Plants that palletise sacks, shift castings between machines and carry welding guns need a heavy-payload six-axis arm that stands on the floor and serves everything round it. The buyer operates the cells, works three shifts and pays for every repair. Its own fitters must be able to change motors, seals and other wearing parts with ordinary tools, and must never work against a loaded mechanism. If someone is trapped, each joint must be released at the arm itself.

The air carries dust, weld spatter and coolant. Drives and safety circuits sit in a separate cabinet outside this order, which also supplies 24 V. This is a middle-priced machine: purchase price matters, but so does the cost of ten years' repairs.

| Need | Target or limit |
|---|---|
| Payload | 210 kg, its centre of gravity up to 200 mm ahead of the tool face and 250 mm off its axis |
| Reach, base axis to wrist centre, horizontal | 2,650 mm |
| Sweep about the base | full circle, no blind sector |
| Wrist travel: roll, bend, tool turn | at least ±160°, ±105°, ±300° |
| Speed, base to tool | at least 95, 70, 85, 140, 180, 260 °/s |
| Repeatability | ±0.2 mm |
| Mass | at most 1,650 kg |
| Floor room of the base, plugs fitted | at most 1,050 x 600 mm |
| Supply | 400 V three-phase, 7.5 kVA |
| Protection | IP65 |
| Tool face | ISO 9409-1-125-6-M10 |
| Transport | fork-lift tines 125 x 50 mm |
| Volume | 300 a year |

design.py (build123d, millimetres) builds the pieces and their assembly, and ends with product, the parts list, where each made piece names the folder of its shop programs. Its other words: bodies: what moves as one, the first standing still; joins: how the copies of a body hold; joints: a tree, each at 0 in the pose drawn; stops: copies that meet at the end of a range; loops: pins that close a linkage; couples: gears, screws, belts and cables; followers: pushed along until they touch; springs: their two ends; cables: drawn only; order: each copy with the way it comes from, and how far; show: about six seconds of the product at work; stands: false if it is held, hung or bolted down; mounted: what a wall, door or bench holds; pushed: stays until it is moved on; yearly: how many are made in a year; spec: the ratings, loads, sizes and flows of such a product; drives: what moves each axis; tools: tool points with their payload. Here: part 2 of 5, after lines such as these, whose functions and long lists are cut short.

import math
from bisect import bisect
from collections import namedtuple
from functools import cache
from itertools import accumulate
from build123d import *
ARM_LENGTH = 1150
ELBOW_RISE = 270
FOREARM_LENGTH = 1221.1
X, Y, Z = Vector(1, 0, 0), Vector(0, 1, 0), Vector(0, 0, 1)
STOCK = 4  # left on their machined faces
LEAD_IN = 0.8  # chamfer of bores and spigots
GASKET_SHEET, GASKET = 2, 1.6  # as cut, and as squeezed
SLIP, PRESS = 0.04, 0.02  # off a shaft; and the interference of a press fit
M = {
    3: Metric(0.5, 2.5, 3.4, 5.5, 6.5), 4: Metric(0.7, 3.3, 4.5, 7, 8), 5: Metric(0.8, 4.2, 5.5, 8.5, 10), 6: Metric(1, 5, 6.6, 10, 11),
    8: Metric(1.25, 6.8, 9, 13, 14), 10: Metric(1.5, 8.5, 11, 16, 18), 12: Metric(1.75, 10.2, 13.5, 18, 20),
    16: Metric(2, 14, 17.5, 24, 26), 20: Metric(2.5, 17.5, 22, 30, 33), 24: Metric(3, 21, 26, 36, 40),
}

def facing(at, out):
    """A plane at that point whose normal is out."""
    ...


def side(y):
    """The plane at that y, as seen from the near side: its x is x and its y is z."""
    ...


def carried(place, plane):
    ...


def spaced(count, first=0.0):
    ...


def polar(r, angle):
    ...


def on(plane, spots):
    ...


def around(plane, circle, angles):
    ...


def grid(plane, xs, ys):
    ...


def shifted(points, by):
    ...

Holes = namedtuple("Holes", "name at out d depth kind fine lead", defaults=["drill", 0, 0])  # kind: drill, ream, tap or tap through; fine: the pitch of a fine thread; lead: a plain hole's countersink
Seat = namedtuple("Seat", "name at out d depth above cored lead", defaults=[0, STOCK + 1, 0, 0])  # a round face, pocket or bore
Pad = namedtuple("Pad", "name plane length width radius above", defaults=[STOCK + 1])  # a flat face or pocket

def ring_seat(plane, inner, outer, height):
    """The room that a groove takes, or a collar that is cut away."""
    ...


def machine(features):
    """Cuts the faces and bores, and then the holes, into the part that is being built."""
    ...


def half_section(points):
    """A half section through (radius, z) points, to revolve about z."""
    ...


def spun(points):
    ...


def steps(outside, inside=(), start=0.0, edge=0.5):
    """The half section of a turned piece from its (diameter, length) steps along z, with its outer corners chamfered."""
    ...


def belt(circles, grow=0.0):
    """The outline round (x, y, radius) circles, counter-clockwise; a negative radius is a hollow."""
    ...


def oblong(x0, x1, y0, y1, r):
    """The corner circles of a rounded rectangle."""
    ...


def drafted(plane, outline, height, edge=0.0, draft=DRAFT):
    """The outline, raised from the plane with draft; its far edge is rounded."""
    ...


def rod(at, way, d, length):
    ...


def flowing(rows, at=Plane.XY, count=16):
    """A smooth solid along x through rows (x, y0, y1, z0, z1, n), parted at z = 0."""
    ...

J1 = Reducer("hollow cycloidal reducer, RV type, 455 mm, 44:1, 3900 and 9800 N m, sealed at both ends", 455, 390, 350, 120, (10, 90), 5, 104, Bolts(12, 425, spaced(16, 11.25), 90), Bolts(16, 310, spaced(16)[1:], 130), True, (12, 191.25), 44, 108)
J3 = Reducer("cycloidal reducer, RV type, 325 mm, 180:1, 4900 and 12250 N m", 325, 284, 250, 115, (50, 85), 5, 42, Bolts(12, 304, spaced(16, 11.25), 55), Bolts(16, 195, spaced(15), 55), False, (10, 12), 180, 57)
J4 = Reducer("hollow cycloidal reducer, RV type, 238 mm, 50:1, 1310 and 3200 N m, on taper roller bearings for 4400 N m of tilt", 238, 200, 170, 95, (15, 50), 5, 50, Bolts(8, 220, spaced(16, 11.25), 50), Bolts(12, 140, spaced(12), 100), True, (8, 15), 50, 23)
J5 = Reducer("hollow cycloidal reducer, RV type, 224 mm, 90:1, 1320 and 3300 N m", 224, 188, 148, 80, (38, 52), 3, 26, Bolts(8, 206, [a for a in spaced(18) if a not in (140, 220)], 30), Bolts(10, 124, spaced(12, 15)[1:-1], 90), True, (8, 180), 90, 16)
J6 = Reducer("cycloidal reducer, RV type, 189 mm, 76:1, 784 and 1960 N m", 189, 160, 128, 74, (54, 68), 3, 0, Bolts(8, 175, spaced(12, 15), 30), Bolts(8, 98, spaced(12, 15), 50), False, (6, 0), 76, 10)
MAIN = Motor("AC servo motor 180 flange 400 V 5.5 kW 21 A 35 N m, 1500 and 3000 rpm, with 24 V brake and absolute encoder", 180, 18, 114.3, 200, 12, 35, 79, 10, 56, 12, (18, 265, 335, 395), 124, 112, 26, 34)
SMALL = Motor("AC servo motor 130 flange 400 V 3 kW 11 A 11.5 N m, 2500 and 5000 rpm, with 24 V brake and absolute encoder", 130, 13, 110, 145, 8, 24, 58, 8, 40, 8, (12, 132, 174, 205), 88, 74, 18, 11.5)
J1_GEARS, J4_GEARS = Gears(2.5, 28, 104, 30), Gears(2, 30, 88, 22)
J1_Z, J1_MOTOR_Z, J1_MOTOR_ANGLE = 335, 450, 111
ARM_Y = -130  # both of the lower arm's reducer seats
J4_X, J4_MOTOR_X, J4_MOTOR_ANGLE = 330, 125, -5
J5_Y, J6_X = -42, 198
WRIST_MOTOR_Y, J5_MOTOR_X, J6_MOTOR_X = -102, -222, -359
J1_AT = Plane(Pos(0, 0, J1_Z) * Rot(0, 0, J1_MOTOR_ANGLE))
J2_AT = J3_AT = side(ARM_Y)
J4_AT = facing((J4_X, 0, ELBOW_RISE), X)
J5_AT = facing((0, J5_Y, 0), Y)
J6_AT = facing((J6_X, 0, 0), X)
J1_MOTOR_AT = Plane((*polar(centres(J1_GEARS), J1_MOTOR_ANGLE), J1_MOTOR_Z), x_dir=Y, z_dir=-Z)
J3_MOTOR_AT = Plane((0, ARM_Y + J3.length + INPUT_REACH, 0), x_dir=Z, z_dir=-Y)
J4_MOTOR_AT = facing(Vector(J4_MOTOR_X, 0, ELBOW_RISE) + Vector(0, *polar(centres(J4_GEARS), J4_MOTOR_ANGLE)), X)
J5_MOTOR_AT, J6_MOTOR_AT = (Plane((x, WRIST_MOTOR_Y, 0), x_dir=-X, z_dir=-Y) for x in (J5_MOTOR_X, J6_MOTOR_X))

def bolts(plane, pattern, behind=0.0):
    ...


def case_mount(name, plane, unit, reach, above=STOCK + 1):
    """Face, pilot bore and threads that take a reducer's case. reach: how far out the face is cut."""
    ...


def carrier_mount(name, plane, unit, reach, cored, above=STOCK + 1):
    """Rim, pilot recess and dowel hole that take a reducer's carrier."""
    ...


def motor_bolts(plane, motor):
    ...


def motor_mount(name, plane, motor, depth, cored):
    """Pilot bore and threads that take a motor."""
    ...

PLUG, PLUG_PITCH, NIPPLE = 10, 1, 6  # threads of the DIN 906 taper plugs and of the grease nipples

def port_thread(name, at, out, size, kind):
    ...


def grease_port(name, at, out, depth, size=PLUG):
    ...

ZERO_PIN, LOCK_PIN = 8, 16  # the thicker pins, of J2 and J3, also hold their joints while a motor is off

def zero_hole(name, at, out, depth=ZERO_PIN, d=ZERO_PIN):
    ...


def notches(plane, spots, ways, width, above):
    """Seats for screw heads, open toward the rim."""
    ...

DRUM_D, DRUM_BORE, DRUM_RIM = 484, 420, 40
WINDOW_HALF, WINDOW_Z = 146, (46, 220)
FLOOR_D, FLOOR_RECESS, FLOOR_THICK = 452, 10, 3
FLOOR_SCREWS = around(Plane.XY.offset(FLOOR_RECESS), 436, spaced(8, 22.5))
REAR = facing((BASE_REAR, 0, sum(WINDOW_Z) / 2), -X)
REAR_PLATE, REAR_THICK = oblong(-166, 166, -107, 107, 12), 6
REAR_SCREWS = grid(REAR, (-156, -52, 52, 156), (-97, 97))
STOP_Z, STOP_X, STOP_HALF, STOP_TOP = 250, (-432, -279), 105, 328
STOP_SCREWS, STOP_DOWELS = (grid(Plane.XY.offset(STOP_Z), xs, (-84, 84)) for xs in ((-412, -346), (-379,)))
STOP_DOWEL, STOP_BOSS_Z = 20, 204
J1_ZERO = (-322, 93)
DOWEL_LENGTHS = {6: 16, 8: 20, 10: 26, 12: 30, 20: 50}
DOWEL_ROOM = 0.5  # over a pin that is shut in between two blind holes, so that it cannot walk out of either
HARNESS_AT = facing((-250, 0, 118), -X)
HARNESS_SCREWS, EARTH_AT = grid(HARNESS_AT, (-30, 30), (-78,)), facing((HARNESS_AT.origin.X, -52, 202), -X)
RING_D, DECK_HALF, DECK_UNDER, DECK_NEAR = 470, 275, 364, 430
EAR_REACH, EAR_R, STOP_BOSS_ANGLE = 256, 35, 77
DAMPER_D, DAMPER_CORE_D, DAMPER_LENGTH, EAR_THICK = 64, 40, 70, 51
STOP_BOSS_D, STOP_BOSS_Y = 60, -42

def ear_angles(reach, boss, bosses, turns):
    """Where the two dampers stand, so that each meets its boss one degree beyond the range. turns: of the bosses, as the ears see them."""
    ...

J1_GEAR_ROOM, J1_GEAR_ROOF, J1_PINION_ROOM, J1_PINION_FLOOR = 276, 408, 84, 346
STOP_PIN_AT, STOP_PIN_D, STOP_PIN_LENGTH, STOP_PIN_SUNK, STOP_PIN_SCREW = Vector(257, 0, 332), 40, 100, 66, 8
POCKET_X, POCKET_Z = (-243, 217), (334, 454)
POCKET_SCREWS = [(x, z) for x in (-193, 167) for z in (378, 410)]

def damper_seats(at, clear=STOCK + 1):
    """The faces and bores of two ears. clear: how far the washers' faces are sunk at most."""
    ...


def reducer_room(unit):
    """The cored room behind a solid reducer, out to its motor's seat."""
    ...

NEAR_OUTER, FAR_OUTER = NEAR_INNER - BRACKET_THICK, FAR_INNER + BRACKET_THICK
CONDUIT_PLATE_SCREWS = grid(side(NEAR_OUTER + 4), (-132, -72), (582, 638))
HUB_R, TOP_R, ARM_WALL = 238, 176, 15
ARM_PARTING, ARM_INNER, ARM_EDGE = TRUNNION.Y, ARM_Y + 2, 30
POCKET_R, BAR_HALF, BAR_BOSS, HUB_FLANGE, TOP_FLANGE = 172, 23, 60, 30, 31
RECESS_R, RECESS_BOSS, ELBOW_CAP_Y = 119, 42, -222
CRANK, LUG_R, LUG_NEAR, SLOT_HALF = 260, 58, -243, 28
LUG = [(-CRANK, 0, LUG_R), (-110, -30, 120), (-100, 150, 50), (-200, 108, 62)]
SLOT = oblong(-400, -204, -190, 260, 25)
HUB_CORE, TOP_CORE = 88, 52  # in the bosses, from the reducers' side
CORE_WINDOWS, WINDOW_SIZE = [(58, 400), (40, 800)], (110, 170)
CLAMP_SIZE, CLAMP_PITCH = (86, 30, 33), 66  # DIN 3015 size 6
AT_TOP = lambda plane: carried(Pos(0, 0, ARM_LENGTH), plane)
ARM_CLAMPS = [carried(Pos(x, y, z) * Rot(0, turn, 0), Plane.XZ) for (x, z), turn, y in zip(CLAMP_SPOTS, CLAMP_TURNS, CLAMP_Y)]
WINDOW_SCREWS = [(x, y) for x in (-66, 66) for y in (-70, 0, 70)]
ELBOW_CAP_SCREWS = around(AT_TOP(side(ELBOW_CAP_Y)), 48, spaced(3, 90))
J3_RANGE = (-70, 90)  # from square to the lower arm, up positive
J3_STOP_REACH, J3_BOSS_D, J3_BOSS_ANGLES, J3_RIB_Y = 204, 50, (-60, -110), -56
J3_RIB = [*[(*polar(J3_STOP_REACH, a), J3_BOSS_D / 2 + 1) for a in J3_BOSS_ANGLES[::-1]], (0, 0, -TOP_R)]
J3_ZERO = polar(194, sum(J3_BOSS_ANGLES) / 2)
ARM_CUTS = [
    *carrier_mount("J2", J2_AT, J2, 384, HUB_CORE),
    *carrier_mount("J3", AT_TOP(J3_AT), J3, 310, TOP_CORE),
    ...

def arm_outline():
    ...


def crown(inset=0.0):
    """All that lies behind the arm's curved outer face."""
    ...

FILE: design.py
@cache
def arm_outside():
    parting, outline = side(ARM_PARTING), arm_outline()
    with BuildPart() as arm:
        add(drafted(parting, outline, 120))
        add(crown(), mode=Mode.INTERSECT)
        fillet(max(arm.faces().filter_by(GeomType.CYLINDER), key=lambda f: f.area).edges(), ARM_EDGE)
        add(drafted(parting, outline, ARM_PARTING - ARM_INNER, 18))
        # lug for the balancer's rod
        add(drafted(parting, belt(LUG), ARM_PARTING - LUG_NEAR + 3, 14))
        add(drafted(parting, belt(LUG), ARM_PARTING - ARM_Y, 12))
        # reducer bosses, the stop boss of J2 and the stop rib of J3, on the inner face
        for z, r in ((0, 188), (ARM_LENGTH, 151)):
            add(drafted(side(ARM_INNER - 2).shift_origin((0, ARM_INNER - 2, z)), Face(Wire.make_circle(r)), -5 - STOCK, draft=12))
        add(drafted(side(ARM_INNER - 4), Pos(*polar(EAR_REACH, STOP_BOSS_ANGLE)) * Face(Wire.make_circle(STOP_BOSS_D / 2 + 1)), ARM_INNER - 4 - STOP_BOSS_Y, 6))
        add(drafted(AT_TOP(side(ARM_INNER - 4)), belt(J3_RIB), ARM_INNER - 4 - J3_RIB_Y, 6))
        # flats for the conduit's clamps
        for seat in ARM_CLAMPS:
            add(drafted(seat.offset(8), belt(oblong(-CLAMP_SIZE[0] / 2 - 8, CLAMP_SIZE[0] / 2 + 8, -CLAMP_SIZE[1] / 2 - 8, CLAMP_SIZE[1] / 2 + 8, 16)), -8, draft=30), mode=Mode.SUBTRACT)
    return arm.part


@cache
def arm_room():
    """The hollow of the beam, which runs on round both hubs, with its two windows; the slot for the rod's eye; and the hubs' pockets."""
    with BuildSketch() as hollow:
        add(arm_outline())
        offset(amount=-ARM_WALL - 2)
        Circle(POCKET_R + 12, mode=Mode.SUBTRACT)
        with Locations((0, ARM_LENGTH)):
            Circle(RECESS_R + 14, mode=Mode.SUBTRACT)
        with Locations((-HUB_R, 0)):
            Rectangle(2 * HUB_R - 380, 600, mode=Mode.SUBTRACT)
            Rectangle(2 * HUB_R - 340, 90, mode=Mode.SUBTRACT)
    with BuildSketch() as pockets:
        Circle(POCKET_R)
        Rectangle(2 * POCKET_R + 10, 2 * BAR_HALF, mode=Mode.SUBTRACT)
        Circle(BAR_BOSS, mode=Mode.SUBTRACT)
        fillet([v for v in pockets.vertices() if abs(abs(v.Y) - BAR_HALF) < 0.01], 16)
    with BuildPart() as room:
        extrude(side(ARM_INNER - ARM_WALL - 2) * max(hollow.faces(), key=lambda f: f.area), amount=160, dir=-Y)
        add(rod((0, ARM_Y + 30, 0), -Y, HUB_CORE, 200))
        extrude(side(ARM_INNER - ARM_WALL - 6) * belt(oblong(-POCKET_R - 14, POCKET_R + 30, -9, 9, 8)), amount=160, dir=-Y)
        add(crown(ARM_WALL + 4), mode=Mode.INTERSECT)
        add(rod((0, ARM_Y + 30, ARM_LENGTH), -Y, TOP_CORE, ARM_Y - ELBOW_CAP_Y + 6))
        for x, z in CORE_WINDOWS:
            add(drafted(side(ARM_INNER - 25), belt(oblong(x - WINDOW_SIZE[0] / 2, x + WINDOW_SIZE[0] / 2, z - WINDOW_SIZE[1] / 2, z + WINDOW_SIZE[1] / 2, 45)), -65))
        for height in (SLOT_HALF, -SLOT_HALF):
            add(drafted(side(ARM_PARTING), belt(SLOT), height, 6))
        # two pockets beside a bar at the shoulder, and a recess round a boss at the elbow
        for pocket in pockets.faces():
            add(drafted(side(-290), pocket, -290 - (ARM_Y - HUB_FLANGE - 3), 8, 1.5))
        floor = TOP_FLANGE + 3
        recess = [(0, ARM_Y - ELBOW_CAP_Y + STOCK), (RECESS_BOSS - 2, ARM_Y - ELBOW_CAP_Y + STOCK), (RECESS_BOSS, floor + 6), (RECESS_BOSS + 6, floor), (RECESS_R - 8, floor), (RECESS_R - 3, floor + 5), (RECESS_R, 116), (RECESS_R + 22, 145), (0, 145)]
        add(spun(recess[::-1]).moved(AT_TOP(J3_AT).location))
    return room.part


def make_lower_arm():
    with BuildPart() as arm:
        add(arm_outside())
        add(arm_room(), mode=Mode.SUBTRACT)
        machine(ARM_CUTS)
    return arm.part


# ---------------------------------------------------------------- Elbow housing
ELBOW_NEAR, ELBOW_FAR = ARM_Y + J3.flange[1], 45
ELBOW_OUTLINE = [(0, 0, 178), (170, 98, 35), (180, 285, 35), (130, 284, 35), (40, 356, -70), (-18, 228, 46)]
BARREL_FRONT, BARREL_STEP, BARREL_R = J4_X - J4.flange[1], 208, (123, 120)
NECK_ROWS = [(60, 128, 186, -40, 40, 3), (125, 126, 202, -50, 50, 3), (175, 124, 216, -76, 76, 2.8), (235, 123, 226, -104, 104, 2.6)]  # z, rear, front, y, y, fullness
GEAR_CASE_HALF, GEAR_CASE_FRONT = 73, 214
J4_WALL, J4_GEAR_ROOM, J4_PINION_ROOM, J4_PINION_FLOOR = 154, J4.body - 2 * STOCK, 72, 202
WEB_INNER, WEB_FLOOR, FLOOR_BLEND, WEB_BLEND = -29, 168, 15, 8
NECK_POCKET, NECK_FLOOR = [(173, 58, 7), (184, 130, 12), (140, 110, 12)], -26  # from the far side, round the front damper; the neck behind it is solid
J4_SEAL, J4_LIP_BORE, J4_GROMMET_BORE, GROMMET_THICK = (50, 68, 8), 38, 46, 8
J4_SEAL_X = J4_WALL - J4_SEAL[2] - 1
J3_EAR_ANGLES = ear_angles(J3_STOP_REACH, J3_BOSS_D, J3_BOSS_ANGLES, [-a for a in J3_RANGE])
J3_DAMPERS = around(side(ELBOW_NEAR), 2 * J3_STOP_REACH, J3_EAR_ANGLES)
MANIFOLD_AT = facing((-22, ELBOW_NEAR, 338), -Y)
MANIFOLD_PLATE_SCREWS = on(side(ELBOW_NEAR), [(-14, 238), (22, 238)])
J3_PLUGS = around(side(ELBOW_FAR), 252, (200, -70))
J4_PLUGS = [(Vector(178, 0, ELBOW_RISE) + out * BARREL_R[0], out) for out in (Z, Vector(0, *polar(1, 200)))]  # to fill and to drain

ELBOW_CUTS = [
    *case_mount("J3", J3_AT, J3, J3.d + 9),
    Seat("J3 flange room", [Vector(0, ELBOW_NEAR - STOCK - 1, 0)], -Y, J3.d + 9, 0, 12, J3.d - 20),
    Pad("manifold bracket seat", facing((4, ELBOW_NEAR, 258), -Y), 100, 84, 10),
    Holes("manifold bracket screws", MANIFOLD_PLATE_SCREWS, -Y, 10, 20, "tap through"),
    Seat("J3 motor face", [J3_MOTOR_AT.origin], Y, 236, cored=100),
    *motor_mount("J3", J3_MOTOR_AT, MAIN, 12, 106),
    *grease_port("J3", J3_PLUGS, Y, 45),
    *case_mount("J4", J4_AT, J4, 2 * BARREL_R[1] + 8),
    Seat("tube seal bore", [Vector(J4_WALL, 0, ELBOW_RISE)], X, J4_SEAL[1], J4_WALL - J4_SEAL_X, 1, J4_LIP_BORE, LEAD_IN),
    Seat("grommet bore", [Vector(J4_SEAL_X, 0, ELBOW_RISE)], X, J4_GROMMET_BORE, GROMMET_THICK, 0.5, J4_LIP_BORE),
    Pad("J4 motor seat", facing(J4_MOTOR_AT.origin, -X), SMALL.square + 4, SMALL.square + 4, SMALL.corner),
    *motor_mount("J4", J4_MOTOR_AT, SMALL, 8, J4_PINION_ROOM),
    *[hole for at, out in J4_PLUGS for hole in grease_port("J4", [at], out, 36)],
    *damper_seats(J3_DAMPERS, 42),
    zero_hole("J3", side(ELBOW_NEAR - STOCK).from_local_coords(J3_ZERO), -Y, 61, LOCK_PIN),
    zero_hole("J4", (BARREL_FRONT - 15, 0, ELBOW_RISE + BARREL_R[1]), Z),
]


@cache
def elbow_outside():
    axis, motor = facing((0, 0, ELBOW_RISE), X), J4_MOTOR_AT.origin
    rear, front, (big, small) = J4_MOTOR_X - STOCK, BARREL_FRONT + STOCK, BARREL_R
    with BuildPart() as elbow:
        add(drafted(side(0), belt(ELBOW_OUTLINE), STOCK - ELBOW_NEAR, 7))
        add(drafted(side(0), belt(ELBOW_OUTLINE), -ELBOW_FAR, 16))
        add(drafted(side(ELBOW_FAR - 10), Face(Wire.make_circle(117)), ELBOW_FAR - 10 - J3_MOTOR_AT.origin.Y - STOCK, draft=15))
        # ears of the two dampers, and the lug of the zero hole
        ears = [[(p.X, p.Z, EAR_R), (*polar(130, a), 50)] for p, a in zip(J3_DAMPERS, J3_EAR_ANGLES)]
        for ear in [*ears, [(*J3_ZERO, 26), (*polar(150, sum(J3_BOSS_ANGLES) / 2), 30)]]:
            add(drafted(side(0), belt(ear), STOCK - ELBOW_NEAR, 5))
            add(drafted(side(0), belt(ear), -ELBOW_NEAR - EAR_THICK - STOCK, 5))
        # J4 barrel, the neck under it, and the gear case on its far side
        add(spun([(0, rear), (big - 9, rear), (big - 2, rear + 5), (big, rear + 14), (big, BARREL_STEP), (small, BARREL_STEP + 6), (small, front), (0, front)]).moved(axis.location))
        add(flowing(NECK_ROWS, Plane((0, 0, 0), x_dir=Z, z_dir=Y), 8))
        add(drafted(side(0), belt(oblong(rear - 20, GEAR_CASE_FRONT, motor.Z - GEAR_CASE_HALF - 3, motor.Z + GEAR_CASE_HALF + 3, 16)), -motor.Y - GEAR_CASE_HALF, 14))
    return elbow.part


@cache
def elbow_room():
    rear, motor = J4_MOTOR_X - STOCK, J4_MOTOR_AT.origin
    with BuildPart() as room:
        add(reducer_room(J3).moved(J3_AT.location))
        add(spun([(0, rear - 10), (J4_LIP_BORE / 2, rear - 10), (J4_LIP_BORE / 2, J4_WALL), (J4_GEAR_ROOM / 2 - 5, J4_WALL), (J4_GEAR_ROOM / 2, J4_WALL + 5), (J4_GEAR_ROOM / 2, BARREL_FRONT + 30), (0, BARREL_FRONT + 30)]).moved(facing((0, 0, ELBOW_RISE), X).location))
        add(rod((rear - 10, motor.Y, motor.Z), X, J4_PINION_ROOM, J4_PINION_FLOOR - rear + 10))
        extrude(side(NECK_FLOOR) * belt(NECK_POCKET), amount=130, dir=Y)
        add(rod(J3_DAMPERS[0], Y, 2 * EAR_R - 4, EAR_THICK + STOCK), mode=Mode.SUBTRACT)
        # the open room behind the barrel, for the J4 motor and the wrist's cables; its floor and the web are blended into the barrel
        add(drafted(side(WEB_INNER + 244), belt(oblong(rear - 250, rear, WEB_FLOOR, 410, FLOOR_BLEND)), 244, WEB_BLEND, draft=0))
    return room.part


def make_elbow_housing():
    with BuildPart() as elbow:
        add(elbow_outside())
        add(elbow_room(), mode=Mode.SUBTRACT)
        machine(ELBOW_CUTS)
    return elbow.part


# ---------------------------------------------------------------- Forearm and fork
FOREARM_REAR, FOREARM_BORE, TUBE_R = J4_X - FOREARM_LENGTH, 44, 93
FOREARM_AT = facing((FOREARM_REAR, 0, 0), X)
TUBE_ROWS = [*[(x, -TUBE_R - 1, TUBE_R + 1, -TUBE_R, TUBE_R, 2) for x in (FOREARM_REAR - J4.pilot - STOCK, -800)], (-700, -105, 95, -96, 96, 2.4), (-560, -126, 97, -100, 100, 2.9), (-440, -141, 101, -101, 101, 3.2), (-300, -143, 101, -101, 101, 3.2), (-130, -143, 101, -101, 101, 3.2)]
TUBE_ROOM_ROWS = [(FOREARM_REAR + 40, -80, 80, -80, 80, 2), (-800, -82, 82, -81, 81, 2), (-700, -94, 83, -84, 84, 2.3), (-560, -115, 85, -87, 87, 2.7), (-480, -116, 90, -89, 89, 3), (-415, -100, 92, -90, 90, 3.1), (-300, -100, 92, -91, 91, 3.2), (-178, -100, 92, -90, 90, 3.2)]
COVER_Y, COVER_RIM, COVER_DEPTH, BELT_FLOOR = -148, 14, 42, -118
COVER_OUTLINE = [(-308, 0, 105), (0, 0, 110)]
FAR_Y, CHEEK_GAP, CROTCH_X = 108, (-95, 84), -141
GAP_ROWS = [(0, 0, 0), (48, 1, 1), (86, 22, 5), (125, 42, 6)]  # z, and how far the gap has opened backward and to each side
# The J5 reducer's case sits on a boss inside the near cheek. The threads of its rear bolts run through the belt case's floor,
# and the driver reaches those behind the far cheek through plugged holes
J5_SEAT_Y, J5_BOSS_LENGTH = J5_Y - J5.flange[1], 28
J5_BOLTS = [polar(J5.case_bolts.circle / 2, a) for a in J5.case_bolts.angles]
J5_REAR_BOLTS = [(x, z) for x, z in J5_BOLTS if x < -J5.d / 5]
ACCESS_HOLES = on(side(FAR_Y), [(x, z) for x, z in J5_REAR_BOLTS if abs(z) < J5.d / 4])
FAR_OUTLINE = [(-401, -44, 42), (-190, -44, 42), (0, 0, 72), (-190, 44, 42), (-401, 44, 42)]
MOTOR_ROOM, MOTOR_ROOM_FLOOR = [(-414, -54, 16), (-176, -48, 22), (-176, 48, 22), (-414, 54, 16)], -106
SUPPORT_BEARING, SUPPORT_Y = (75, 105, 16), 88  # 6915
PANEL_SLANT, PANEL_RIM = 8, 13
PANEL_AT = facing((-612, -124, 0), Vector(-math.sin(math.radians(PANEL_SLANT)), -math.cos(math.radians(PANEL_SLANT)), 0))
PANEL_OUTLINE = [(-106, 0, 52), (101, 0, 58)]
FOREARM_BREATHERS = grid(side(BELT_FLOOR), ((J5_MOTOR_X + J6_MOTOR_X) / 2,), (-28, 65))  # between belt case and motor room
IDLERS, IDLER_THREADS = [(-143, 52.9), (-94, 52)], (15, 12)
CLIP_AT, CLIP_BOSS = facing((-520, 78, 17), -Y), 26  # inside the far wall, for the clip of the wrist's leads


def rim_spots(outline, inset, ends, between):
    """Screws round an oval's rim: at these angles on each end, and so many along each side."""
    (x0, _, r0), (x1, _, r1) = outline
    arcs = [(x + way * polar(r - inset, a)[0], polar(r - inset, a)[1]) for x, r, way in ((x0, r0, -1), (x1, r1, 1)) for a in ends]
    return arcs + [(x0 + (x1 - x0) * k / (between + 1), way * (r0 + (r1 - r0) * k / (between + 1) - inset)) for k in range(1, between + 1) for way in (1, -1)]


COVER_SCREWS = rim_spots(COVER_OUTLINE, 7.5, (-84, -28, 28, 84), 2)
PANEL_SCREWS = rim_spots(PANEL_OUTLINE, 6.5, (-50, 50), 1)
FAR_SCREWS = [(x, way * z) for x, z in ((-436, 30), (-385, 78), (-290, 78), (-195, 78), (-90, 70), (10, 62), (58, 24)) for way in (1, -1)]

FOREARM_CUTS = [
    *carrier_mount("J4", FOREARM_AT, J4, 196, 40),
    Holes("J4 carrier bolts", bolts(FOREARM_AT, J4.carrier_bolts), -X, J4.carrier_bolts.size, 21, "tap"),
    Pad("cover face", facing((-152, COVER_Y, 0), -Y), 546, 236, 100),
    Holes("cover screws", on(side(COVER_Y), COVER_SCREWS), -Y, 5, 15, "tap"),
    Seat("J5 case face", [Y * J5_SEAT_Y], Y, J5.d + 2),
    Seat("J5 case pilot", [Y * J5_SEAT_Y], Y, J5.body, J5_SEAT_Y - BELT_FLOOR + 1, cored=J5.body - 2 * STOCK, lead=LEAD_IN),
    Holes("J5 case bolts", on(side(J5_SEAT_Y), [p for p in J5_BOLTS if p not in J5_REAR_BOLTS]), Y, J5.case_bolts.size, 19, "tap"),
    Holes("J5 rear case bolts", on(side(BELT_FLOOR), J5_REAR_BOLTS), -Y, J5.case_bolts.size, J5_SEAT_Y - BELT_FLOOR + 3, "tap through"),
    Holes("access holes", ACCESS_HOLES, Y, PLUG - PLUG_PITCH, FAR_Y - CHEEK_GAP[1] + 2),
    port_thread("access plugs", ACCESS_HOLES, Y, PLUG, "tap"),
    Seat("roller faces", on(side(BELT_FLOOR + 2), IDLERS), -Y, 22, 0, 3),
    *[Holes("roller screw", [at], -Y, 8, depth, "tap") for at, depth in zip(on(side(BELT_FLOOR + 2), IDLERS), IDLER_THREADS)],
    *[Pad("motor seat", facing(at.origin, Y), 116, 116, 7) for at in (J5_MOTOR_AT, J6_MOTOR_AT)],
    Seat("motor pilots", [J5_MOTOR_AT.origin, J6_MOTOR_AT.origin], Y, SMALL.pilot, 6, 0.5, 72, LEAD_IN),
    Holes("motor bolts", [p for at in (J5_MOTOR_AT, J6_MOTOR_AT) for p in motor_bolts(at, SMALL)], Y, SMALL.bolt, 19, "tap"),
    Holes("breathers", FOREARM_BREATHERS, -Y, 9, 18),
    Pad("far cover face", facing((-184, FAR_Y, 0), Y), 536, 190, 40),
    Holes("far cover screws", on(side(FAR_Y), FAR_SCREWS), Y, 5, 10, "tap"),
    Seat("support bearing bore", [Vector(0, FAR_Y, 0)], Y, SUPPORT_BEARING[1] - PRESS, FAR_Y - SUPPORT_Y, 0.5, 88, LEAD_IN),
    Seat("support bearing lip", [Vector(0, SUPPORT_Y, 0)], Y, 97, 8, 0.5, 88),
    Pad("panel face", PANEL_AT, 336, 128, 55),
    Holes("panel screws", on(PANEL_AT, PANEL_SCREWS), PANEL_AT.z_dir, 5, 8, "tap"),
    Holes("clip screw", [CLIP_AT.offset(-21).origin], Y, 6, 23, "tap through"),
    zero_hole("J4", (FOREARM_REAR + 15, 0, TUBE_R), Z),
    zero_hole("J5", (0, J5_SEAT_Y - 12, J5.d / 2), Z),
]


@cache
def forearm_outside():
    with BuildPart() as forearm:
        add(flowing(TUBE_ROWS))
        # the near cheek with the belt case, and the far cheek
        add(drafted(side(COVER_Y - STOCK), belt(COVER_OUTLINE), COVER_Y - STOCK + 40, 20, 2))
        add(drafted(side(FAR_Y + STOCK), belt(FAR_OUTLINE), FAR_Y + STOCK - 30, draft=1))
        # raised seat of the panel
        add(drafted(PANEL_AT.offset(-42), belt(PANEL_OUTLINE, 7), 42 + STOCK, draft=6))
        # the gap of the fork, which opens above and below for the head's swing
        for way in (1, -1):
            gap = [(Plane.XY.offset(way * z) * belt(oblong(CROTCH_X - back, 200, CHEEK_GAP[0] - wider, CHEEK_GAP[1] + wider, 30))).outer_wire() for z, back, wider in GAP_ROWS]
            add(Solid.make_loft(gap, ruled=True), mode=Mode.SUBTRACT)
        # the boss of the J5 reducer, which runs out into the near cheek
        r, foot = J5.d / 2, J5_BOSS_LENGTH + 12
        add(spun([(0, -STOCK), (r, -STOCK), (r, J5_BOSS_LENGTH), (r - 6, foot), (0, foot)]).moved(side(J5_SEAT_Y).location))
    return forearm.part


@cache
def forearm_room():
    with BuildPart() as room:
        add(flowing(TUBE_ROOM_ROWS))
        add(rod((FOREARM_REAR - 30, 0, 0), X, FOREARM_BORE, 76))
        extrude(side(MOTOR_ROOM_FLOOR) * belt(MOTOR_ROOM), amount=FAR_Y + 20 - MOTOR_ROOM_FLOOR, dir=Y)
        for at in (J5_MOTOR_AT, J6_MOTOR_AT):
            x = at.origin.X
            extrude(side(MOTOR_ROOM_FLOOR - 1) * belt(oblong(x - 57, x + 57, -57, 57, 7)), amount=WRIST_MOTOR_Y + STOCK - MOTOR_ROOM_FLOOR + 1, dir=Y, mode=Mode.SUBTRACT)
            add(rod((x, BELT_FLOOR - 5, 0), Y, 72, 40))
        extrude(side(BELT_FLOOR) * belt(COVER_OUTLINE, -COVER_RIM), amount=50, dir=-Y)
        add(rod((0, BELT_FLOOR - 5, 0), Y, J5.body - 2 * STOCK, J5_SEAT_Y + 15 - BELT_FLOOR))
        add(rod((0, BELT_FLOOR, 0), Y, 90, FAR_Y + 20 - BELT_FLOOR))
        extrude(PANEL_AT.offset(-45) * belt(PANEL_OUTLINE, -PANEL_RIM), amount=65, dir=PANEL_AT.z_dir)
        add(rod(CLIP_AT.origin, Y, CLIP_BOSS, 16), mode=Mode.SUBTRACT)
    return room.part


def make_forearm():
    with BuildPart() as forearm:
        add(forearm_outside())
        add(forearm_room(), mode=Mode.SUBTRACT)
        machine(FOREARM_CUTS)
    return forearm.part


COVER_FACE, COVER_SEAT, COVER_SKIN = COVER_Y - GASKET, COVER_Y - GASKET - 21, 5
COVER_CUTS = [
    Pad("rim", facing((-152, COVER_FACE, 0), Y), 546, 236, 100),
    *notches(side(COVER_SEAT), COVER_SCREWS, [Vector(x - min(max(x, COVER_OUTLINE[0][0]), 0), 0, z).normalized() for x, z in COVER_SCREWS], M[5].sink, 22),
    Holes("screw holes", on(side(COVER_SEAT), COVER_SCREWS), -Y, M[5].clear, 26),
]


def cover_outside():
    return drafted(side(COVER_FACE + 3), belt(COVER_OUTLINE, 0.5), COVER_DEPTH + 3, 23)


def cover_room():
    return drafted(side(COVER_FACE + 3), belt(COVER_OUTLINE, -COVER_RIM), COVER_DEPTH + 3 - COVER_SKIN, 11, 1.5)


def make_wrist_cover():
    with BuildPart() as cover:
        add(cover_outside())
        add(cover_room(), mode=Mode.SUBTRACT)
        machine(COVER_CUTS)
    return cover.part


# ---------------------------------------------------------------- Wrist head
HEAD_R, HEAD_FAR, HEAD_FRONT = 74, 70, J6_X - J6.flange[1]
HEAD_RIM_R, HEAD_RIM_Y = J5.carrier / 2 + 8, J5_Y + 8  # round the pilot of the J5 carrier
# The J6 reducer lies as far back as the J5 case lets it. Its body is as wide as the tool flange; its bolt flange and the collar under that stand proud of the nose
NOSE = [(48, 20), (54, 70), (70, 102), (J6.d / 2 + STOCK, 116)]  # radius, x
NOSE_COLLAR = 17  # milled round to the reducer's size, so that its threads have an even wall
HEAD_ROOM, HEAD_ROOM_Y = 84, (-30, 50)
SHAFT_BEARING, MITRE_BACK = (20, 42, 12), 50  # 6004
SHAFT_SEAL = (24, 40, 7)
J6_BACK = J6_X - J6.length
CARTRIDGE_X, CARTRIDGE_D, CARTRIDGE_FLANGE, CARTRIDGE_BORE = J6_BACK - 20, 76, 106, 28
CARTRIDGE_SCREWS = around(facing((CARTRIDGE_X, 0, 0), X), 91, spaced(4, 45))
JOURNAL_SCREWS = around(facing((0, HEAD_FAR, 0), Y), 58, spaced(6))


def behind_collar(angle):
    """A spot on the slope behind the nose's collar, and the way that it faces."""
    out = Vector(0, *polar(1, angle))
    a, b = (X * x + out * r for r, x in NOSE[2:])
    return a + (b - a) * 0.3, (b - a).cross(out.cross(X)).normalized()


# Each pair of plugs fills and drains one room: the mitre gears', the J5 reducer's through two ways in its carrier, and the J6 reducer's.
J5_WAYS, J5_WAY_D, J5_WAY_DEPTH = (104, (90, 270)), 6, 18  # circle and angles
HEAD_PLUGS = {
    "mitre gear": ([(Y * 8 + out * HEAD_R, out) for out in (Z, -Z)], 36),
    "J5": ([(Y * (J5_Y + J5_WAY_DEPTH) + out * HEAD_R, out) for out in (Z, -Z)], 24),
    "J6": ([behind_collar(a) for a in spaced(2, 60)], 20),
}

HEAD_CUTS = [
    Seat("J5 flange room", [J5_AT.offset(J5.case_bolts.size + 2 - J5.flange[0]).origin], -Y, J5.d + 3, 0, 27, J5.body),
    *carrier_mount("J5", J5_AT, J5, J5.body + 4, 28, 22),
    Holes("J5 carrier bolts", bolts(J5_AT, J5.carrier_bolts), -Y, J5.carrier_bolts.size, 24, "tap"),
    Seat("shaft seal bore", [J5_AT.origin], -Y, SHAFT_SEAL[1], SHAFT_SEAL[2] + 1, 0.5, 28, LEAD_IN),
    Seat("journal face", [Vector(0, HEAD_FAR, 0)], Y, 2 * HEAD_R + 6, cored=28),
    Seat("shaft bearing bore", [Vector(0, HEAD_FAR, 0)], Y, SHAFT_BEARING[1] - PRESS, SHAFT_BEARING[2] + 4, 0.5, 28, LEAD_IN),
    Seat("shaft bearing lip", [Vector(0, HEAD_FAR - SHAFT_BEARING[2] - 4, 0)], Y, 36, 6, 0.5, 28),
    Holes("journal screws", JOURNAL_SCREWS, Y, 6, 12, "tap"),
    Seat("J6 case face", [X * HEAD_FRONT], X, J6.d + 8, cored=J6.body - 2 * STOCK),
    Seat("J6 case pilot", [X * HEAD_FRONT], X, J6.body, HEAD_FRONT - J6_BACK + 3, cored=CARTRIDGE_FLANGE + 2 * STOCK, lead=LEAD_IN),
    Holes("J6 case bolts", bolts(J6_AT, J6.case_bolts, J6.flange[1]), X, J6.case_bolts.size, NOSE_COLLAR + 8, "tap through"),
    Seat("cartridge face", [Vector(CARTRIDGE_X, 0, 0)], X, CARTRIDGE_FLANGE + 6, cored=CARTRIDGE_D - 8),
    Seat("cartridge bore", [Vector(CARTRIDGE_X, 0, 0)], X, CARTRIDGE_D, CARTRIDGE_BORE, 0.5, CARTRIDGE_D - 8, LEAD_IN),
    Holes("cartridge screws", CARTRIDGE_SCREWS, X, 6, 14, "tap"),
    *[hole for name, (ports, depth) in HEAD_PLUGS.items() for at, out in ports for hole in grease_port(name, [at], out, depth)],
    Holes("J5 grease ways", around(J5_AT, *J5_WAYS), -Y, J5_WAY_D, J5_WAY_DEPTH),
    zero_hole("J5", (0, -8, HEAD_R), Z),
    zero_hole("J6", (HEAD_FRONT - 8, 0, J6.d / 2), Z, 6),
]


@cache
def head_outside():
    near, far = J5_Y - J5.pilot - STOCK, HEAD_FAR + STOCK
    with BuildPart() as head:
        add(spun([(0, near), (HEAD_RIM_R, near), (HEAD_RIM_R, HEAD_RIM_Y), (HEAD_R, HEAD_RIM_Y + 4), (HEAD_R, far - 22), (HEAD_R - 4, far - 9), (HEAD_R - 14, far), (0, far)]).moved(facing((0, 0, 0), Y).location))
        with BuildSketch(Plane.XY) as nose:
            Polygon((NOSE[0][1], 0), *[(x, r) for r, x in NOSE], (HEAD_FRONT + STOCK, NOSE[-1][0]), (HEAD_FRONT + STOCK, 0), align=None)
            fillet(nose.vertices().filter_by_position(Axis.X, 60, 110), 12)
        revolve(axis=Axis.X)
    return head.part


@cache
def head_room():
    r, bore, flange = J6.body / 2 - STOCK, CARTRIDGE_D / 2, CARTRIDGE_FLANGE / 2 + STOCK
    bottom, face, floor = CARTRIDGE_X - CARTRIDGE_BORE, CARTRIDGE_X + STOCK, J6_BACK + 1
    with BuildPart() as room:
        add(rod((0, HEAD_ROOM_Y[0], 0), Y, HEAD_ROOM, HEAD_ROOM_Y[1] - HEAD_ROOM_Y[0]))
        add(rod((0, J5_Y - 30, 0), Y, 30, HEAD_FAR - J5_Y + 60))
        # the way of the mitre gears, and the rooms of the cartridge and of the J6 reducer's pilot
        way = [(0, 22), (bore - 9, 22), (bore - 2, 26), (bore - 2, bottom + 1), (bore - STOCK, bottom + 4)]
        add(spun([*way, (bore - STOCK, face), (flange, face), (flange, floor), (r, floor), (r, HEAD_FRONT + 30), (0, HEAD_FRONT + 30)]).moved(facing((0, 0, 0), X).location))
    return room.part


def make_wrist_head():
    with BuildPart() as head:
        add(head_outside())
        add(head_room(), mode=Mode.SUBTRACT)
        add(ring_seat(J6_AT.offset(-J6.flange[1] - NOSE_COLLAR), J6.d, J6.d + 20, NOSE_COLLAR + 10), mode=Mode.SUBTRACT)
        machine(HEAD_CUTS)
    return head.part


# ---------------------------------------------------------------- Plates, covers and gaskets, each lying on z = 0
Flat = namedtuple("Flat", "outline thick holes windows", defaults=[(), ()])  # holes: (d, spots); windows: outlines
flat_spots = lambda plane, points: [tuple(plane.to_local_coords(p))[:2] for p in points]
disc = lambda d: [(0, 0, d / 2)]


def outline_of(circles):
    return belt(circles) if len(circles) > 1 else Face(Wire.make_circle(circles[0][2], facing((*circles[0][:2], 0), Z)))


def grown(circles, by):
    return [(x, y, r + by) for x, y, r in circles]

def plate(flat, cuts=()):
    with BuildPart() as part:
        with BuildSketch() as blank:
            add(outline_of(flat.outline))
            for window in flat.windows:
                add(outline_of(window), mode=Mode.SUBTRACT)
            for d, spots in flat.holes:
                with Locations(*spots):
                    Circle(d / 2, mode=Mode.SUBTRACT)
        extrude(blank.sketch, amount=flat.thick, dir=Z)
        machine(cuts)
    return part.part


FLOOR_AT = facing((0, 0, FLOOR_RECESS), -Z)
FLOOR_PLATE = Flat(disc(FLOOR_D), FLOOR_THICK, [(M[6].clear, flat_spots(FLOOR_AT, FLOOR_SCREWS))])
FLOOR_GASKET = Flat(FLOOR_PLATE.outline, GASKET_SHEET, FLOOR_PLATE.holes, [disc(DRUM_BORE)])

# The connector plate's x is the world's y, and its y points down.
CONNECTOR_PLATE_AT = REAR.offset(GASKET)
CONNECTOR_FACE = CONNECTOR_PLATE_AT.offset(REAR_THICK)
SOCKETS, SOCKET_SIZE, SOCKET_SCREWS = (-36, 36), (46, 116, 28), [(x, y) for x in (-16, 16) for y in (-51.5, 51.5)]  # size 16B
BOARD_X, BOARD_SIZE, BOARD_THICK, BOARD_GAP = 106, (64, 150), 1.6, 12
BOARD_HOLES = [(x, y) for x in (-27, 27) for y in (-70, 0, 70)]
BUTTONS, BUTTON_D = [(0, 22 * k - 55) for k in range(6)], 12
STANDOFFS = [(x + way * BOARD_X, y) for way in (-1, 1) for x, y in BOARD_HOLES]
# The encoders' cell is changed through a hatch in the plate
HATCH, HATCH_SCREWS = oblong(BOARD_X - 12, BOARD_X + 12, -35, 35, 5), [(BOARD_X + x, y) for x in (-18, 18) for y in (-28, 28)]
CELL_COVER = Flat(oblong(BOARD_X - 24, BOARD_X + 24, -45, 45, 8), 3, [(M[4].clear, HATCH_SCREWS)])
CELL_GASKET = Flat(CELL_COVER.outline, GASKET_SHEET, CELL_COVER.holes, [HATCH])
REAR_HOLES = (M[6].clear, flat_spots(REAR, REAR_SCREWS))
CONNECTOR_PLATE = Flat(REAR_PLATE, REAR_THICK, [REAR_HOLES], [HATCH, *[oblong(x - 18, x + 18, -43, 43, 4) for x in SOCKETS]])
SOCKET_GASKET = Flat(oblong(-SOCKET_SIZE[0] / 2, SOCKET_SIZE[0] / 2, -SOCKET_SIZE[1] / 2, SOCKET_SIZE[1] / 2, 5), GASKET_SHEET, [(M[4].clear, SOCKET_SCREWS)], [oblong(-18, 18, -43, 43, 4)])
CONNECTOR_PLATE_CUTS = [
    Holes("socket and hatch screws", on(Plane.XY.offset(REAR_THICK), HATCH_SCREWS + [(x + s, y) for s in SOCKETS for x, y in SOCKET_SCREWS]), Z, 4, REAR_THICK + 2, "tap through"),
    Holes("buttons", on(Plane.XY, [(x - BOARD_X, y) for x, y in BUTTONS]), -Z, BUTTON_D, REAR_THICK + 2, "ream", lead=LEAD_IN),  # their O-rings go in from behind
    Holes("standoffs", on(Plane.XY.offset(REAR_THICK), STANDOFFS), Z, 4.2, REAR_THICK + 2),
]
CONNECTOR_GASKET = Flat(REAR_PLATE, GASKET_SHEET, [REAR_HOLES], [oblong(-WINDOW_HALF, WINDOW_HALF, -87, 87, 14)])
BOARD = Flat(oblong(-BOARD_SIZE[0] / 2, BOARD_SIZE[0] / 2, -BOARD_SIZE[1] / 2, BOARD_SIZE[1] / 2, 2), BOARD_THICK, [(3.2, BOARD_HOLES)])
BRAKE_BOARD_AT, BATTERY_BOARD_AT = (Plane(CONNECTOR_PLATE_AT.from_local_coords((way * BOARD_X, 0, -BOARD_GAP)), x_dir=Y, z_dir=X) for way in (-1, 1))
BOARD_PLUGS, BOARD_PLUG_HIGH = [(17, -44), (17, 44)], 10  # in and out
CELL_D, CELL_LENGTH, CELL_Z, HOLDER_SIZE = 14.5, 50.5, 9, (17, 58, 12)  # size AA

PAWL_AT, PAWL_REACH, PAWL_SWING, PAWL_PIN_D = facing((-398, 0, 290), Z), 154, 15, 20
PIVOT_THREAD, PIVOT_SHOULDER, PIVOT_SUNK, PIVOT_HEAD = (16, 22), 30, 5.5, (30, 14)
PAWL = Flat([(0, 0, 24), (PAWL_REACH, 0, 12)], 24)  # ground on both faces, so that it keeps its end play under the pivot's head
PAWL_CUTS = [Holes("pivot", [Vector(0, 0, PAWL.thick)], Z, PAWL_PIN_D, PAWL.thick + 2, "ream")]

CONDUIT_PLATE_AT = side(NEAR_OUTER + 4)
LOW_CLAMP_AT = carried(Pos(204, NEAR_OUTER - 4, 580) * Rot(0, 35, 0), Plane.XZ)
clamp_screws = lambda seat: grid(seat, (-CLAMP_PITCH / 2, CLAMP_PITCH / 2), (0,))
CONDUIT_PLATE = Flat(
    [(-146, 568, 8), (-52, 568, 8), (-22, 558, -16), (50, 270, -300), (222, 552, 18), (236, 572, 12), (178, 604, 14), (10, 340, 312), (-24, 668, -14), (-52, 652, 8), (-146, 652, 8)],
    8, [(M[10].clear, flat_spots(CONDUIT_PLATE_AT, CONDUIT_PLATE_SCREWS))])
CONDUIT_PLATE_CUTS = [Holes("clamp screws", [CONDUIT_PLATE_AT.to_local_coords(p) for p in clamp_screws(LOW_CLAMP_AT)], Z, 6, CONDUIT_PLATE.thick + 2, "tap through")]

MANIFOLD_D, MANIFOLD_LENGTH, MANIFOLD_SCREWS = 100, 60, around(MANIFOLD_AT, 82, spaced(4, 45))
MANIFOLD_PLATE = Flat(
    [(6, -100, 19), (46, -100, 19), (0, 0, MANIFOLD_D / 2 + 1)], 6,
    [(62, [(0, 0)]), (M[6].clear, flat_spots(MANIFOLD_AT, MANIFOLD_SCREWS)), (M[10].clear, flat_spots(MANIFOLD_AT, MANIFOLD_PLATE_SCREWS))])
CORE_COVER = Flat(oblong(-WINDOW_SIZE[0] / 2 - 21, WINDOW_SIZE[0] / 2 + 21, -WINDOW_SIZE[1] / 2 - 18, WINDOW_SIZE[1] / 2 + 18, 30), 3, [(M[6].clear, WINDOW_SCREWS)])
PANEL = Flat(PANEL_OUTLINE, 4, [(M[5].clear, PANEL_SCREWS)])
PANEL_GASKET = Flat(PANEL_OUTLINE, GASKET_SHEET, PANEL.holes, [grown(PANEL_OUTLINE, -PANEL_RIM)])
COVER_GASKET = Flat(COVER_OUTLINE, GASKET_SHEET, [(M[5].clear, COVER_SCREWS)], [grown(COVER_OUTLINE, -COVER_RIM)])
FAR_COVER_AT = facing((0, FAR_Y, 0), Y)
FAR_COVER = Flat(FAR_OUTLINE, 4, [(M[5].clear, FAR_SCREWS)])
FAR_GASKET = Flat(FAR_OUTLINE, GASKET_SHEET, FAR_COVER.holes, [MOTOR_ROOM, disc(SUPPORT_BEARING[1])])


def make_floor_plate():
    return plate(FLOOR_PLATE)


def make_floor_gasket():
    return plate(FLOOR_GASKET)


def make_socket_gasket():
    return plate(SOCKET_GASKET)


def make_cell_gasket():
    return plate(CELL_GASKET)


def make_cell_cover():
    return plate(CELL_COVER)


def make_connector_plate():
    return plate(CONNECTOR_PLATE, CONNECTOR_PLATE_CUTS)


def make_connector_gasket():
    return plate(CONNECTOR_GASKET)


def make_brake_board():
    return plate(BOARD)


def make_battery_board():
    return plate(BOARD)


def make_stop_pawl():
    return plate(PAWL, PAWL_CUTS)


def make_conduit_bracket():
    return plate(CONDUIT_PLATE, CONDUIT_PLATE_CUTS)


def make_manifold_bracket():
    return plate(MANIFOLD_PLATE)


def make_core_cover():
    return plate(CORE_COVER)


def make_forearm_panel():
    return plate(PANEL)


def make_panel_gasket():
    return plate(PANEL_GASKET)


def make_cover_gasket():
    return plate(COVER_GASKET)


def make_far_cover():
    return plate(FAR_COVER)


def make_far_gasket():
    return plate(FAR_GASKET)


# ---------------------------------------------------------------- Stop housing and fork pockets
STOP_OUTLINE = oblong(*STOP_X, -STOP_HALF, STOP_HALF, 8)
# At each end of its swing the pawl meets a polyurethane buffer, and a little further on a knuckle of the wall.
# The buffers take a slow overrun. In a crash at speed the pawl bends over the knuckle, spares the castings, and is replaced
BUFFER_D, BUFFER_LENGTH, BUFFER_SUNK, BUFFER_AT, KNUCKLE_R, KNUCKLE_AT, OVERRUN = 40, 45, 20, 99, 8, 68, 5


def beside_pawl(swing, along, r):
    """The middle of a circle that touches the pawl's flank, so far along it."""
    (_, _, hub), (_, _, nose) = PAWL.outline
    flank = swing - math.copysign(math.degrees(math.asin((hub - nose) / PAWL_REACH)), swing)
    return tuple(PAWL_AT.origin + Vector(polar(along, flank)) + Vector(polar(hub + r, flank + math.copysign(90, swing))))[:2]


BUFFERS = [beside_pawl(way * PAWL_SWING, BUFFER_AT, BUFFER_D / 2) for way in (-1, 1)]
pocket_side = lambda way: [(*beside_pawl(way * (PAWL_SWING + OVERRUN), KNUCKLE_AT, KNUCKLE_R), -KNUCKLE_R), (*BUFFERS[way > 0], BUFFER_D / 2), (STOP_X[1], BUFFERS[way > 0][1], BUFFER_D / 2)]
STOP_POCKET = [(PAWL_AT.origin.X, 0, PAWL.outline[0][2] + 1), *pocket_side(-1), *pocket_side(1)[::-1]]
STOP_SEAT = STOP_TOP - 22
STOP_CUTS = [
    Seat("counterbores", shifted(STOP_SCREWS, Z * (STOP_SEAT - STOP_Z)), Z, M[16].sink, 0, STOP_TOP - STOP_SEAT),
    Holes("screw holes", shifted(STOP_SCREWS, Z * (STOP_SEAT - STOP_Z)), Z, M[16].clear, STOP_SEAT - STOP_Z + 2),
    Seat("buffer nests", on(Plane.XY.offset(PAWL_AT.origin.Z), BUFFERS), Z, BUFFER_D - 1, BUFFER_SUNK, 1),
    Seat("pivot socket", [PAWL_AT.origin], Z, PAWL_PIN_D, PIVOT_SUNK),
    Holes("pivot screw", [PAWL_AT.offset(-PIVOT_SUNK).origin], Z, PIVOT_THREAD[0], PAWL_AT.origin.Z - PIVOT_SUNK - STOP_Z + 0.5, "tap through"),
    zero_hole("J1", (*J1_ZERO, STOP_TOP), Z, 2 * ZERO_PIN),
    Seat("dowel bores", STOP_DOWELS, -Z, STOP_DOWEL, DOWEL_LENGTHS[STOP_DOWEL] / 2 + DOWEL_ROOM, 0.5, lead=LEAD_IN),
]


def make_stop_housing():
    with BuildPart() as housing:
        extrude(Plane.XY.offset(STOP_Z) * belt(STOP_OUTLINE), amount=STOP_TOP - STOP_Z, dir=Z)
        extrude(Plane.XY.offset(PAWL_AT.origin.Z) * belt(STOP_POCKET), amount=STOP_TOP, dir=Z, mode=Mode.SUBTRACT)
        machine(STOP_CUTS)
    return housing.part


# A fork pocket lies along x, with its inner wall on z = 0. It takes a tine of 125 x 50 past its screws' heads
POCKET_LENGTH, POCKET_HIGH, POCKET_WIDE, POCKET_WALL, POCKET_CORNER = POCKET_X[1] - POCKET_X[0], POCKET_Z[1] - POCKET_Z[0], 160, 8, 12
POCKET_WINDOW = oblong(-120, 120, -40, 40, 12)
POCKET_ATS = [facing((sum(POCKET_X) / 2, DECK_HALF * way.Y, sum(POCKET_Z) / 2), way) for way in (-Y, Y)]
POCKET_SPOTS = flat_spots(POCKET_ATS[0], on(side(-DECK_HALF), POCKET_SCREWS))
POCKET_CUTS = [
    Holes("key holes", on(Plane.XY.offset(POCKET_WIDE), POCKET_SPOTS), Z, 22, POCKET_WALL + 2),
    Holes("screw holes", on(Plane.XY, POCKET_SPOTS), -Z, M[12].clear, POCKET_WALL + 2),
]


def make_fork_pocket():
    with BuildPart() as pocket:
        with BuildSketch(Plane.YZ):
            with Locations((0, POCKET_WIDE / 2)):
                RectangleRounded(POCKET_HIGH, POCKET_WIDE, POCKET_CORNER)
                RectangleRounded(POCKET_HIGH - 2 * POCKET_WALL, POCKET_WIDE - 2 * POCKET_WALL, POCKET_CORNER - POCKET_WALL, mode=Mode.SUBTRACT)
        extrude(amount=POCKET_LENGTH / 2, both=True)
        extrude(belt(POCKET_WINDOW), amount=POCKET_WIDE, dir=Z, mode=Mode.SUBTRACT)
        machine(POCKET_CUTS)
    return pocket.part


# ---------------------------------------------------------------- Turned pieces, each about z
def turned(section, cuts=()):
    with BuildPart() as part:
        revolve(half_section(section), Axis.Z)
        machine(cuts)
    return part.part


def ring_of(z, circle, count, first=0.0):
    return around(Plane.XY.offset(z), circle, spaced(count, first))


def sunk_screws(name, points, out, size, sink, grip):
    """Counterbored clearance holes; the points are where the heads bear."""
    return [Seat(f"{name} counterbores", points, out, M[size].sink, 0, sink), Holes(f"{name} holes", points, out, M[size].clear, grip + 2)]


# The stop pin and the dampers' cores sit in bores, which take the blow; their screws only keep them there.
STOP_PIN = steps([(STOP_PIN_D - SLIP, STOP_PIN_LENGTH)], [(M[STOP_PIN_SCREW].clear, STOP_PIN_LENGTH - 16), (M[STOP_PIN_SCREW].sink, 16)], edge=1)
DAMPER_LIP = (DAMPER_CORE_D + 4, 6)  # keeps the sleeve on, and leaves it 10 of stroke
DAMPER_CORE = steps([(DAMPER_CORE_D - SLIP, EAR_THICK - 1 + DAMPER_LENGTH - DAMPER_LIP[1]), DAMPER_LIP], start=1 - EAR_THICK, edge=0.5)
DAMPER_SLEEVE = (DAMPER_CORE_D, DAMPER_D, DAMPER_LENGTH - DAMPER_LIP[1])
DAMPER_CORE_CUTS = [Holes("end screw", [Vector(0, 0, 1 - EAR_THICK)], -Z, 12, 24, "tap")]
ELBOW_CAP_THICK = 5
ELBOW_CAP = steps([(2 * RECESS_R - 6, ELBOW_CAP_THICK + 8)], [(0, ELBOW_CAP_THICK), (2 * RECESS_R - 34, 8)], edge=3)
ELBOW_CAP_AT = AT_TOP(side(ELBOW_CAP_Y))
ELBOW_CAP_CUTS = [Holes("screw holes", on(Plane.XY.offset(ELBOW_CAP_THICK), flat_spots(ELBOW_CAP_AT, ELBOW_CAP_SCREWS)), Z, M[6].clear, ELBOW_CAP_THICK + 2)]

# Cable tubes
J1_TUBE_AT, J1_TUBE_FLANGE, J1_TUBE_CIRCLE, J1_TUBE_BORE = J1_AT.offset(-J1.length), 8, 124, 94
J1_TUBE_LENGTH, J1_TUBE_GROOVE = J1_GEAR_ROOF + 25 - J1_TUBE_AT.origin.Z, (4, 2.4, 12)  # wide, deep, from the end
J1_GROMMET_BORE = 98
J1_TUBE = steps([(140, J1_TUBE_FLANGE), (J1.bore - 0.1, J1_TUBE_LENGTH)], [(J1_TUBE_BORE, J1_TUBE_FLANGE + J1_TUBE_LENGTH - GROMMET_THICK), (J1_GROMMET_BORE, GROMMET_THICK)], -J1_TUBE_FLANGE, 0.5)
J1_TUBE_CUTS = [Holes("screw holes", ring_of(-J1_TUBE_FLANGE, J1_TUBE_CIRCLE, 4), -Z, M[6].clear, J1_TUBE_FLANGE + 0.5)]
J4_TUBE_LENGTH, J4_TUBE_BORE = J4_X - J4_SEAL_X - 0.5, 42
J4_TUBE_COLLAR = (56, 3)  # caught between the reducer's carrier and the forearm
J4_TUBE = steps([(J4.bore - SLIP, J4_TUBE_LENGTH - J4_TUBE_COLLAR[1]), J4_TUBE_COLLAR], [(J4_TUBE_BORE, J4_TUBE_LENGTH)], -J4_TUBE_LENGTH, 1)
# Two grommets on each axis grip the cables, which twist freely between them. The outer one shuts the way, and lies between two shoulders.
# Each cable has its lane: diameter, and place across the axis. The slits through which they are laid in are left out
J1_LANES = {"power": (24, -12, -16), "brakes": (10, 18, -8), "encoders": (14, -4, 20)}
J4_LANES = {"J5": [(10, 8, -9), (6, 3, 12), (7, 12, 4)], "J6": [(10, -6, -10), (6, -8, 8), (7, 1, 1)]}
grommet = lambda bore, lanes: Flat(disc(bore + 2), GROMMET_THICK, [(d, [(x, y)]) for d, x, y in lanes])
J1_GROMMET, J4_GROMMET = grommet(J1_GROMMET_BORE, J1_LANES.values()), grommet(J4_GROMMET_BORE, J4_LANES["J5"] + J4_LANES["J6"])
# The inner J1 grommet sits in the harness plate, and takes the harness's sweep off the plugs in the base
HARNESS_SPOTS = flat_spots(HARNESS_AT, HARNESS_SCREWS)
HARNESS_PLATE = Flat([*[(x, y, 11) for x, y in HARNESS_SPOTS], (0, 0, 58)], J1_GROMMET.thick, [(M[6].clear, HARNESS_SPOTS), (J1_GROMMET_BORE, [(0, 0)])])
HARNESS_GROMMET_AT = Plane(HARNESS_AT.offset(HARNESS_PLATE.thick).origin, x_dir=-Z, z_dir=X)
# The inner J4 grommet sits in a clip behind the forearm's panel
CLIP_WIDE, CLIP_THICK, CLIP_REACH = 15, 1, 34
CLIP_RING = Vector(0, -CLIP_REACH, J4_GROMMET_BORE / 2 + CLIP_THICK)
CLIP_GROMMET_AT = facing(CLIP_AT.from_local_coords(CLIP_RING) - X * GROMMET_THICK / 2, X)


def make_stop_pin():
    return turned(STOP_PIN)


def make_damper_core():
    return turned(DAMPER_CORE, DAMPER_CORE_CUTS)


def make_elbow_cap():
    return turned(ELBOW_CAP, ELBOW_CAP_CUTS)


def make_j1_cable_tube():
    wide, deep, back = J1_TUBE_GROOVE
    with BuildPart() as tube:
        add(turned(J1_TUBE, J1_TUBE_CUTS))
        revolve(half_section(steps([(J1.bore + 2, wide)], [(J1.bore - 2 * deep, wide)], J1_TUBE_LENGTH - back - wide, 0)), Axis.Z, mode=Mode.SUBTRACT)
    return tube.part


def make_j4_cable_tube():
    return turned(J4_TUBE)


def make_harness_plate():
    return plate(HARNESS_PLATE)


def make_j1_grommet():
    return plate(J1_GROMMET)


def make_j4_grommet():
    return plate(J4_GROMMET)


# ---------------------------------------------------------------- Spur gears
# The shop grinds no flanks, so the wheels are finish-hobbed in toughened steel and never quenched; only the small pinions are case hardened
# The input sleeve of a hollow reducer: outside, bore, spigot, how far it stands out, and the screws of the wheel that it carries.
Sleeve = namedtuple("Sleeve", "d bore spigot proud screw circle count")
J1_SLEEVE, J4_SLEEVE, J5_SLEEVE = Sleeve(156, 110, 116, 2, 8, 136, 8), Sleeve(88, 52, 56, 2, 6, 72, 6), Sleeve(68, 26, 42, 10, 5, 56, 4)
SLEEVE_SPIGOT = 3
flipped = lambda plane: Plane(plane.origin, x_dir=plane.x_dir, z_dir=-plane.z_dir)
# Each wheel stands on its sleeve's face. A tooth of the wheel looks at the pinion, and a gap of the pinion at the wheel.
J1_SLEEVE_AT = J1_AT.offset(J1_SLEEVE.proud)
J4_SLEEVE_AT = Plane(J4_AT.offset(-J4.length - J4_SLEEVE.proud).origin, x_dir=(0, *polar(1, J4_MOTOR_ANGLE)), z_dir=-X)
J5_SLEEVE_AT = flipped(J5_AT.offset(-J5.length - J5_SLEEVE.proud))
J1_ROTOR_AT = Plane(J1_MOTOR_AT.origin, x_dir=(*polar(1, J1_MOTOR_ANGLE + 180 / J1_GEARS.pinion), 0), z_dir=-Z)
